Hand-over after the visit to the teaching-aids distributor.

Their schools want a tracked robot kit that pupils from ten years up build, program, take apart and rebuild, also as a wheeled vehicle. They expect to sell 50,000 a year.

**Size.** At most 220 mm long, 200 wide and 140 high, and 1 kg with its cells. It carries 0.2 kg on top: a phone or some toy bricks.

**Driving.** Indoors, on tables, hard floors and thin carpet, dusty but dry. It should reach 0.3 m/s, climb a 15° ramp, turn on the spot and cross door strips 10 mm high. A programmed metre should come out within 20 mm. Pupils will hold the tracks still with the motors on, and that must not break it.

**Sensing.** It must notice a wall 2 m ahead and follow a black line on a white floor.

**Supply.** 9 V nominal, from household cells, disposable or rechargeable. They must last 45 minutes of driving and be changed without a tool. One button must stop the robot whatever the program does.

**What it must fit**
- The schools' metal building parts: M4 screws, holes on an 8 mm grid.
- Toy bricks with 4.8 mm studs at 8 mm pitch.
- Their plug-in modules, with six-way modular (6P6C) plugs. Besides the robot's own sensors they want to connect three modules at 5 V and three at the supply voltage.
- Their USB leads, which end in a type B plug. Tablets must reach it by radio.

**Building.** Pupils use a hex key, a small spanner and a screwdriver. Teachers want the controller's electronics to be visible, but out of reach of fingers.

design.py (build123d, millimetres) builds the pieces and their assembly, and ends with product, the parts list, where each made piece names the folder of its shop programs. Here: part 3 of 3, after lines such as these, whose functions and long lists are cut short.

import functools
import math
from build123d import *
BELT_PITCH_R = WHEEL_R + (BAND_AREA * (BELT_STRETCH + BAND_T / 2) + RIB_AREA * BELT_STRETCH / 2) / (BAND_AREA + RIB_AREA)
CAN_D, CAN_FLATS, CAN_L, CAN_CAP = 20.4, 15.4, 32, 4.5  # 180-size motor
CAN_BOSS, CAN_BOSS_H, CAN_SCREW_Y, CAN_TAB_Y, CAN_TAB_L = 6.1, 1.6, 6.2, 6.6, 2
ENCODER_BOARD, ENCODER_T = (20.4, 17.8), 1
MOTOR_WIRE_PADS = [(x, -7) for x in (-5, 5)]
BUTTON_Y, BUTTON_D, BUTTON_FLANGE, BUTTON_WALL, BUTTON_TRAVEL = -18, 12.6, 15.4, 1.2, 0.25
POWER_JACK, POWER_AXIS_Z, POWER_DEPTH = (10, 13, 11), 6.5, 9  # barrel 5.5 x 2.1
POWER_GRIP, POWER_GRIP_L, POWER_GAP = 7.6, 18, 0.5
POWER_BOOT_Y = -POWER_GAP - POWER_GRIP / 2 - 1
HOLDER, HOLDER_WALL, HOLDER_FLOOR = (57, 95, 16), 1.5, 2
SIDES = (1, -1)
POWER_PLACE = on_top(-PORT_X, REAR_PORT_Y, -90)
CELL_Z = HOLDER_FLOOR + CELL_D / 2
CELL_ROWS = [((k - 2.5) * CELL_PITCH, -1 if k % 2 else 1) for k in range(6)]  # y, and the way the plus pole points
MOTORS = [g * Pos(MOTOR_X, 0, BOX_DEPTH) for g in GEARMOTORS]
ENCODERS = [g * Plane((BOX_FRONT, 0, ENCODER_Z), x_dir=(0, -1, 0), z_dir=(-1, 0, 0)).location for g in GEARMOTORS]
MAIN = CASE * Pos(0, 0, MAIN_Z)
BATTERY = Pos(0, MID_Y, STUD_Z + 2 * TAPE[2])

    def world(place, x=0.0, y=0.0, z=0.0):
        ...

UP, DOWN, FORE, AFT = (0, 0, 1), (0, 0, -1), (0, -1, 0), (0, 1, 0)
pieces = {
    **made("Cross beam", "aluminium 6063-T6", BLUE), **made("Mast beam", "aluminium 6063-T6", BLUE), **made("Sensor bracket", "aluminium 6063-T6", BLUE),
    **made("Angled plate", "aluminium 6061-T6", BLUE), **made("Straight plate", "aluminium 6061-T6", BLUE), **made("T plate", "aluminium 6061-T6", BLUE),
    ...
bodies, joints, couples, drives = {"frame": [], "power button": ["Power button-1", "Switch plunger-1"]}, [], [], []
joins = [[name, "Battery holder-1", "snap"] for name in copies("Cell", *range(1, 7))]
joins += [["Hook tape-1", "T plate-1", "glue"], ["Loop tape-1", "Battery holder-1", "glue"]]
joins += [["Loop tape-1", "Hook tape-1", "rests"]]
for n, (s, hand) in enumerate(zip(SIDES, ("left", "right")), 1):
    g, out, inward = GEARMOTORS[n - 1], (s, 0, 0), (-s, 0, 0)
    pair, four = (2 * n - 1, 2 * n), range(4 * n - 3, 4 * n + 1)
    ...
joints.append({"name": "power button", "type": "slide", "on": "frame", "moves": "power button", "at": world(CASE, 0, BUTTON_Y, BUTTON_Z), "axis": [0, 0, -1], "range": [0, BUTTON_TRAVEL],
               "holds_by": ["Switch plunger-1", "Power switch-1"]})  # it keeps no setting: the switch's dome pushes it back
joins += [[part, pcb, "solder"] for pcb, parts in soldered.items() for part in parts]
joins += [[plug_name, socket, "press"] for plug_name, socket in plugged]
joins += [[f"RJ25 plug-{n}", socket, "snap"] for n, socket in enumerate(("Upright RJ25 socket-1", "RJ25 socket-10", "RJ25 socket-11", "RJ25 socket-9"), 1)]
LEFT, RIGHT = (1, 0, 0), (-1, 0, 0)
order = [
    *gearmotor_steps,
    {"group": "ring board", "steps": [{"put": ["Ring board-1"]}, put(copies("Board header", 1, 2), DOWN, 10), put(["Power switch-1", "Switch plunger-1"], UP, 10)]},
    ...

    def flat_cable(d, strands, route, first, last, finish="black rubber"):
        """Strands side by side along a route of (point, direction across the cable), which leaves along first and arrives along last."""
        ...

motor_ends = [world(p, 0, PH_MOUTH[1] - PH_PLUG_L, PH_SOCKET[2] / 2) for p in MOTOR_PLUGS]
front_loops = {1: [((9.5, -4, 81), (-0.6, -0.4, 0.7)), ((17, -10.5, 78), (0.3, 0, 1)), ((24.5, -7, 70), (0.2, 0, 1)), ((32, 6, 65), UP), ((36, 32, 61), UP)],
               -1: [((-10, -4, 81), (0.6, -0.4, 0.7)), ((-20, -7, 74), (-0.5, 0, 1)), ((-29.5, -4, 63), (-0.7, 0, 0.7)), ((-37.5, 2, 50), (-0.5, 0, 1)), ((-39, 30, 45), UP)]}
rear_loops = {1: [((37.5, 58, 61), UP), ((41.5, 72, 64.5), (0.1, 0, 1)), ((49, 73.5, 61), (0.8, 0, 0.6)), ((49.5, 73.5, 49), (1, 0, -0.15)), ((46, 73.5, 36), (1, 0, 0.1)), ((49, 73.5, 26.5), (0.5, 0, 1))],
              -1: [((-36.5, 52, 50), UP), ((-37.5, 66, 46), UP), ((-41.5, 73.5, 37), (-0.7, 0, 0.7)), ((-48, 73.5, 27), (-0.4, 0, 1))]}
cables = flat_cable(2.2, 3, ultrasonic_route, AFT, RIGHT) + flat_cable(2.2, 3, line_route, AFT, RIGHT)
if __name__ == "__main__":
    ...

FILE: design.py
    for n, s in enumerate(SIDES):
        cables += flat_cable(1.2, 6, [(motor_ends[n], (-s, 0, 0)), *front_loops[s], *rear_loops[s], (motor_ends[n + 2], UP)], FORE, AFT)
        for (x, y), colour in zip(MOTOR_WIRE_PADS, ("black rubber", "white plastic")):
            k = -math.copysign(1, x)
            wire = [world(ENCODERS[n], x, y, ENCODER_T + 0.7), *[world(MOTORS[n], *p) for p in ((-10.4, k * 4.6, -3), (-8.6, k * 2, -16), (-8.6, k * 3, 1 - CAN_L), (-5, k * 5.6, -2 - CAN_L),
                                                                                               (-1, k * CAN_TAB_Y, -1.2 - CAN_L))]]
            cables += flat_cable(1.1, 1, [(p, UP) for p in wire], (-s, 0, 0), AFT, colour)
    boot = world(MAIN * POWER_PLACE, 0, POWER_BOOT_Y, POWER_AXIS_Z - POWER_GRIP_L)
    wall, (minus_y, _), *_, (plus_y, _) = -HOLDER[0] / 2, *CELL_ROWS
    leads = {"red plastic": [world(BATTERY, wall, plus_y, CELL_Z - 3), (-35, boot[1] + 1.4, 50), (boot[0], boot[1] + 0.8, boot[2])],
             "black rubber": [world(BATTERY, wall, minus_y, CELL_Z - 3), *[world(BATTERY, wall - 3, y, CELL_Z - 3) for y in (minus_y + 6, 0, plus_y - 14)], (-36, boot[1] - 4, 50), (boot[0], boot[1] - 0.8, boot[2])]}
    for colour, lead in leads.items():
        cables += flat_cable(1.5, 1, [(p, (1, 1, 1)) for p in lead], RIGHT, UP, colour)

    def run(distance, seconds):
        return {"move": {"roll": distance, **{drive["joint"]: round(math.degrees(distance / BELT_PITCH_R)) for drive in drives}}, "seconds": seconds}

    product = {
        "name": "Tracked educational robot kit",
        "yearly": 50000,
        "pieces": pieces,
        "bodies": bodies,
        "joins": joins,
        "joints": joints,
        "couples": couples,
        "drives": drives,
        "rolls": {"along": [0, -1, 0], "wheels": []},
        "cables": cables,
        "order": order,
        "show": [{"move": {"power button": BUTTON_TRAVEL}, "seconds": 0.3}, {"move": {"power button": 0}, "light": True, "seconds": 0.3},
                 run(300, 2.7), run(0, 2.7)],
        "spec": {"size": [175, 200, 125], "grams": 850, "volts": 9},
    }
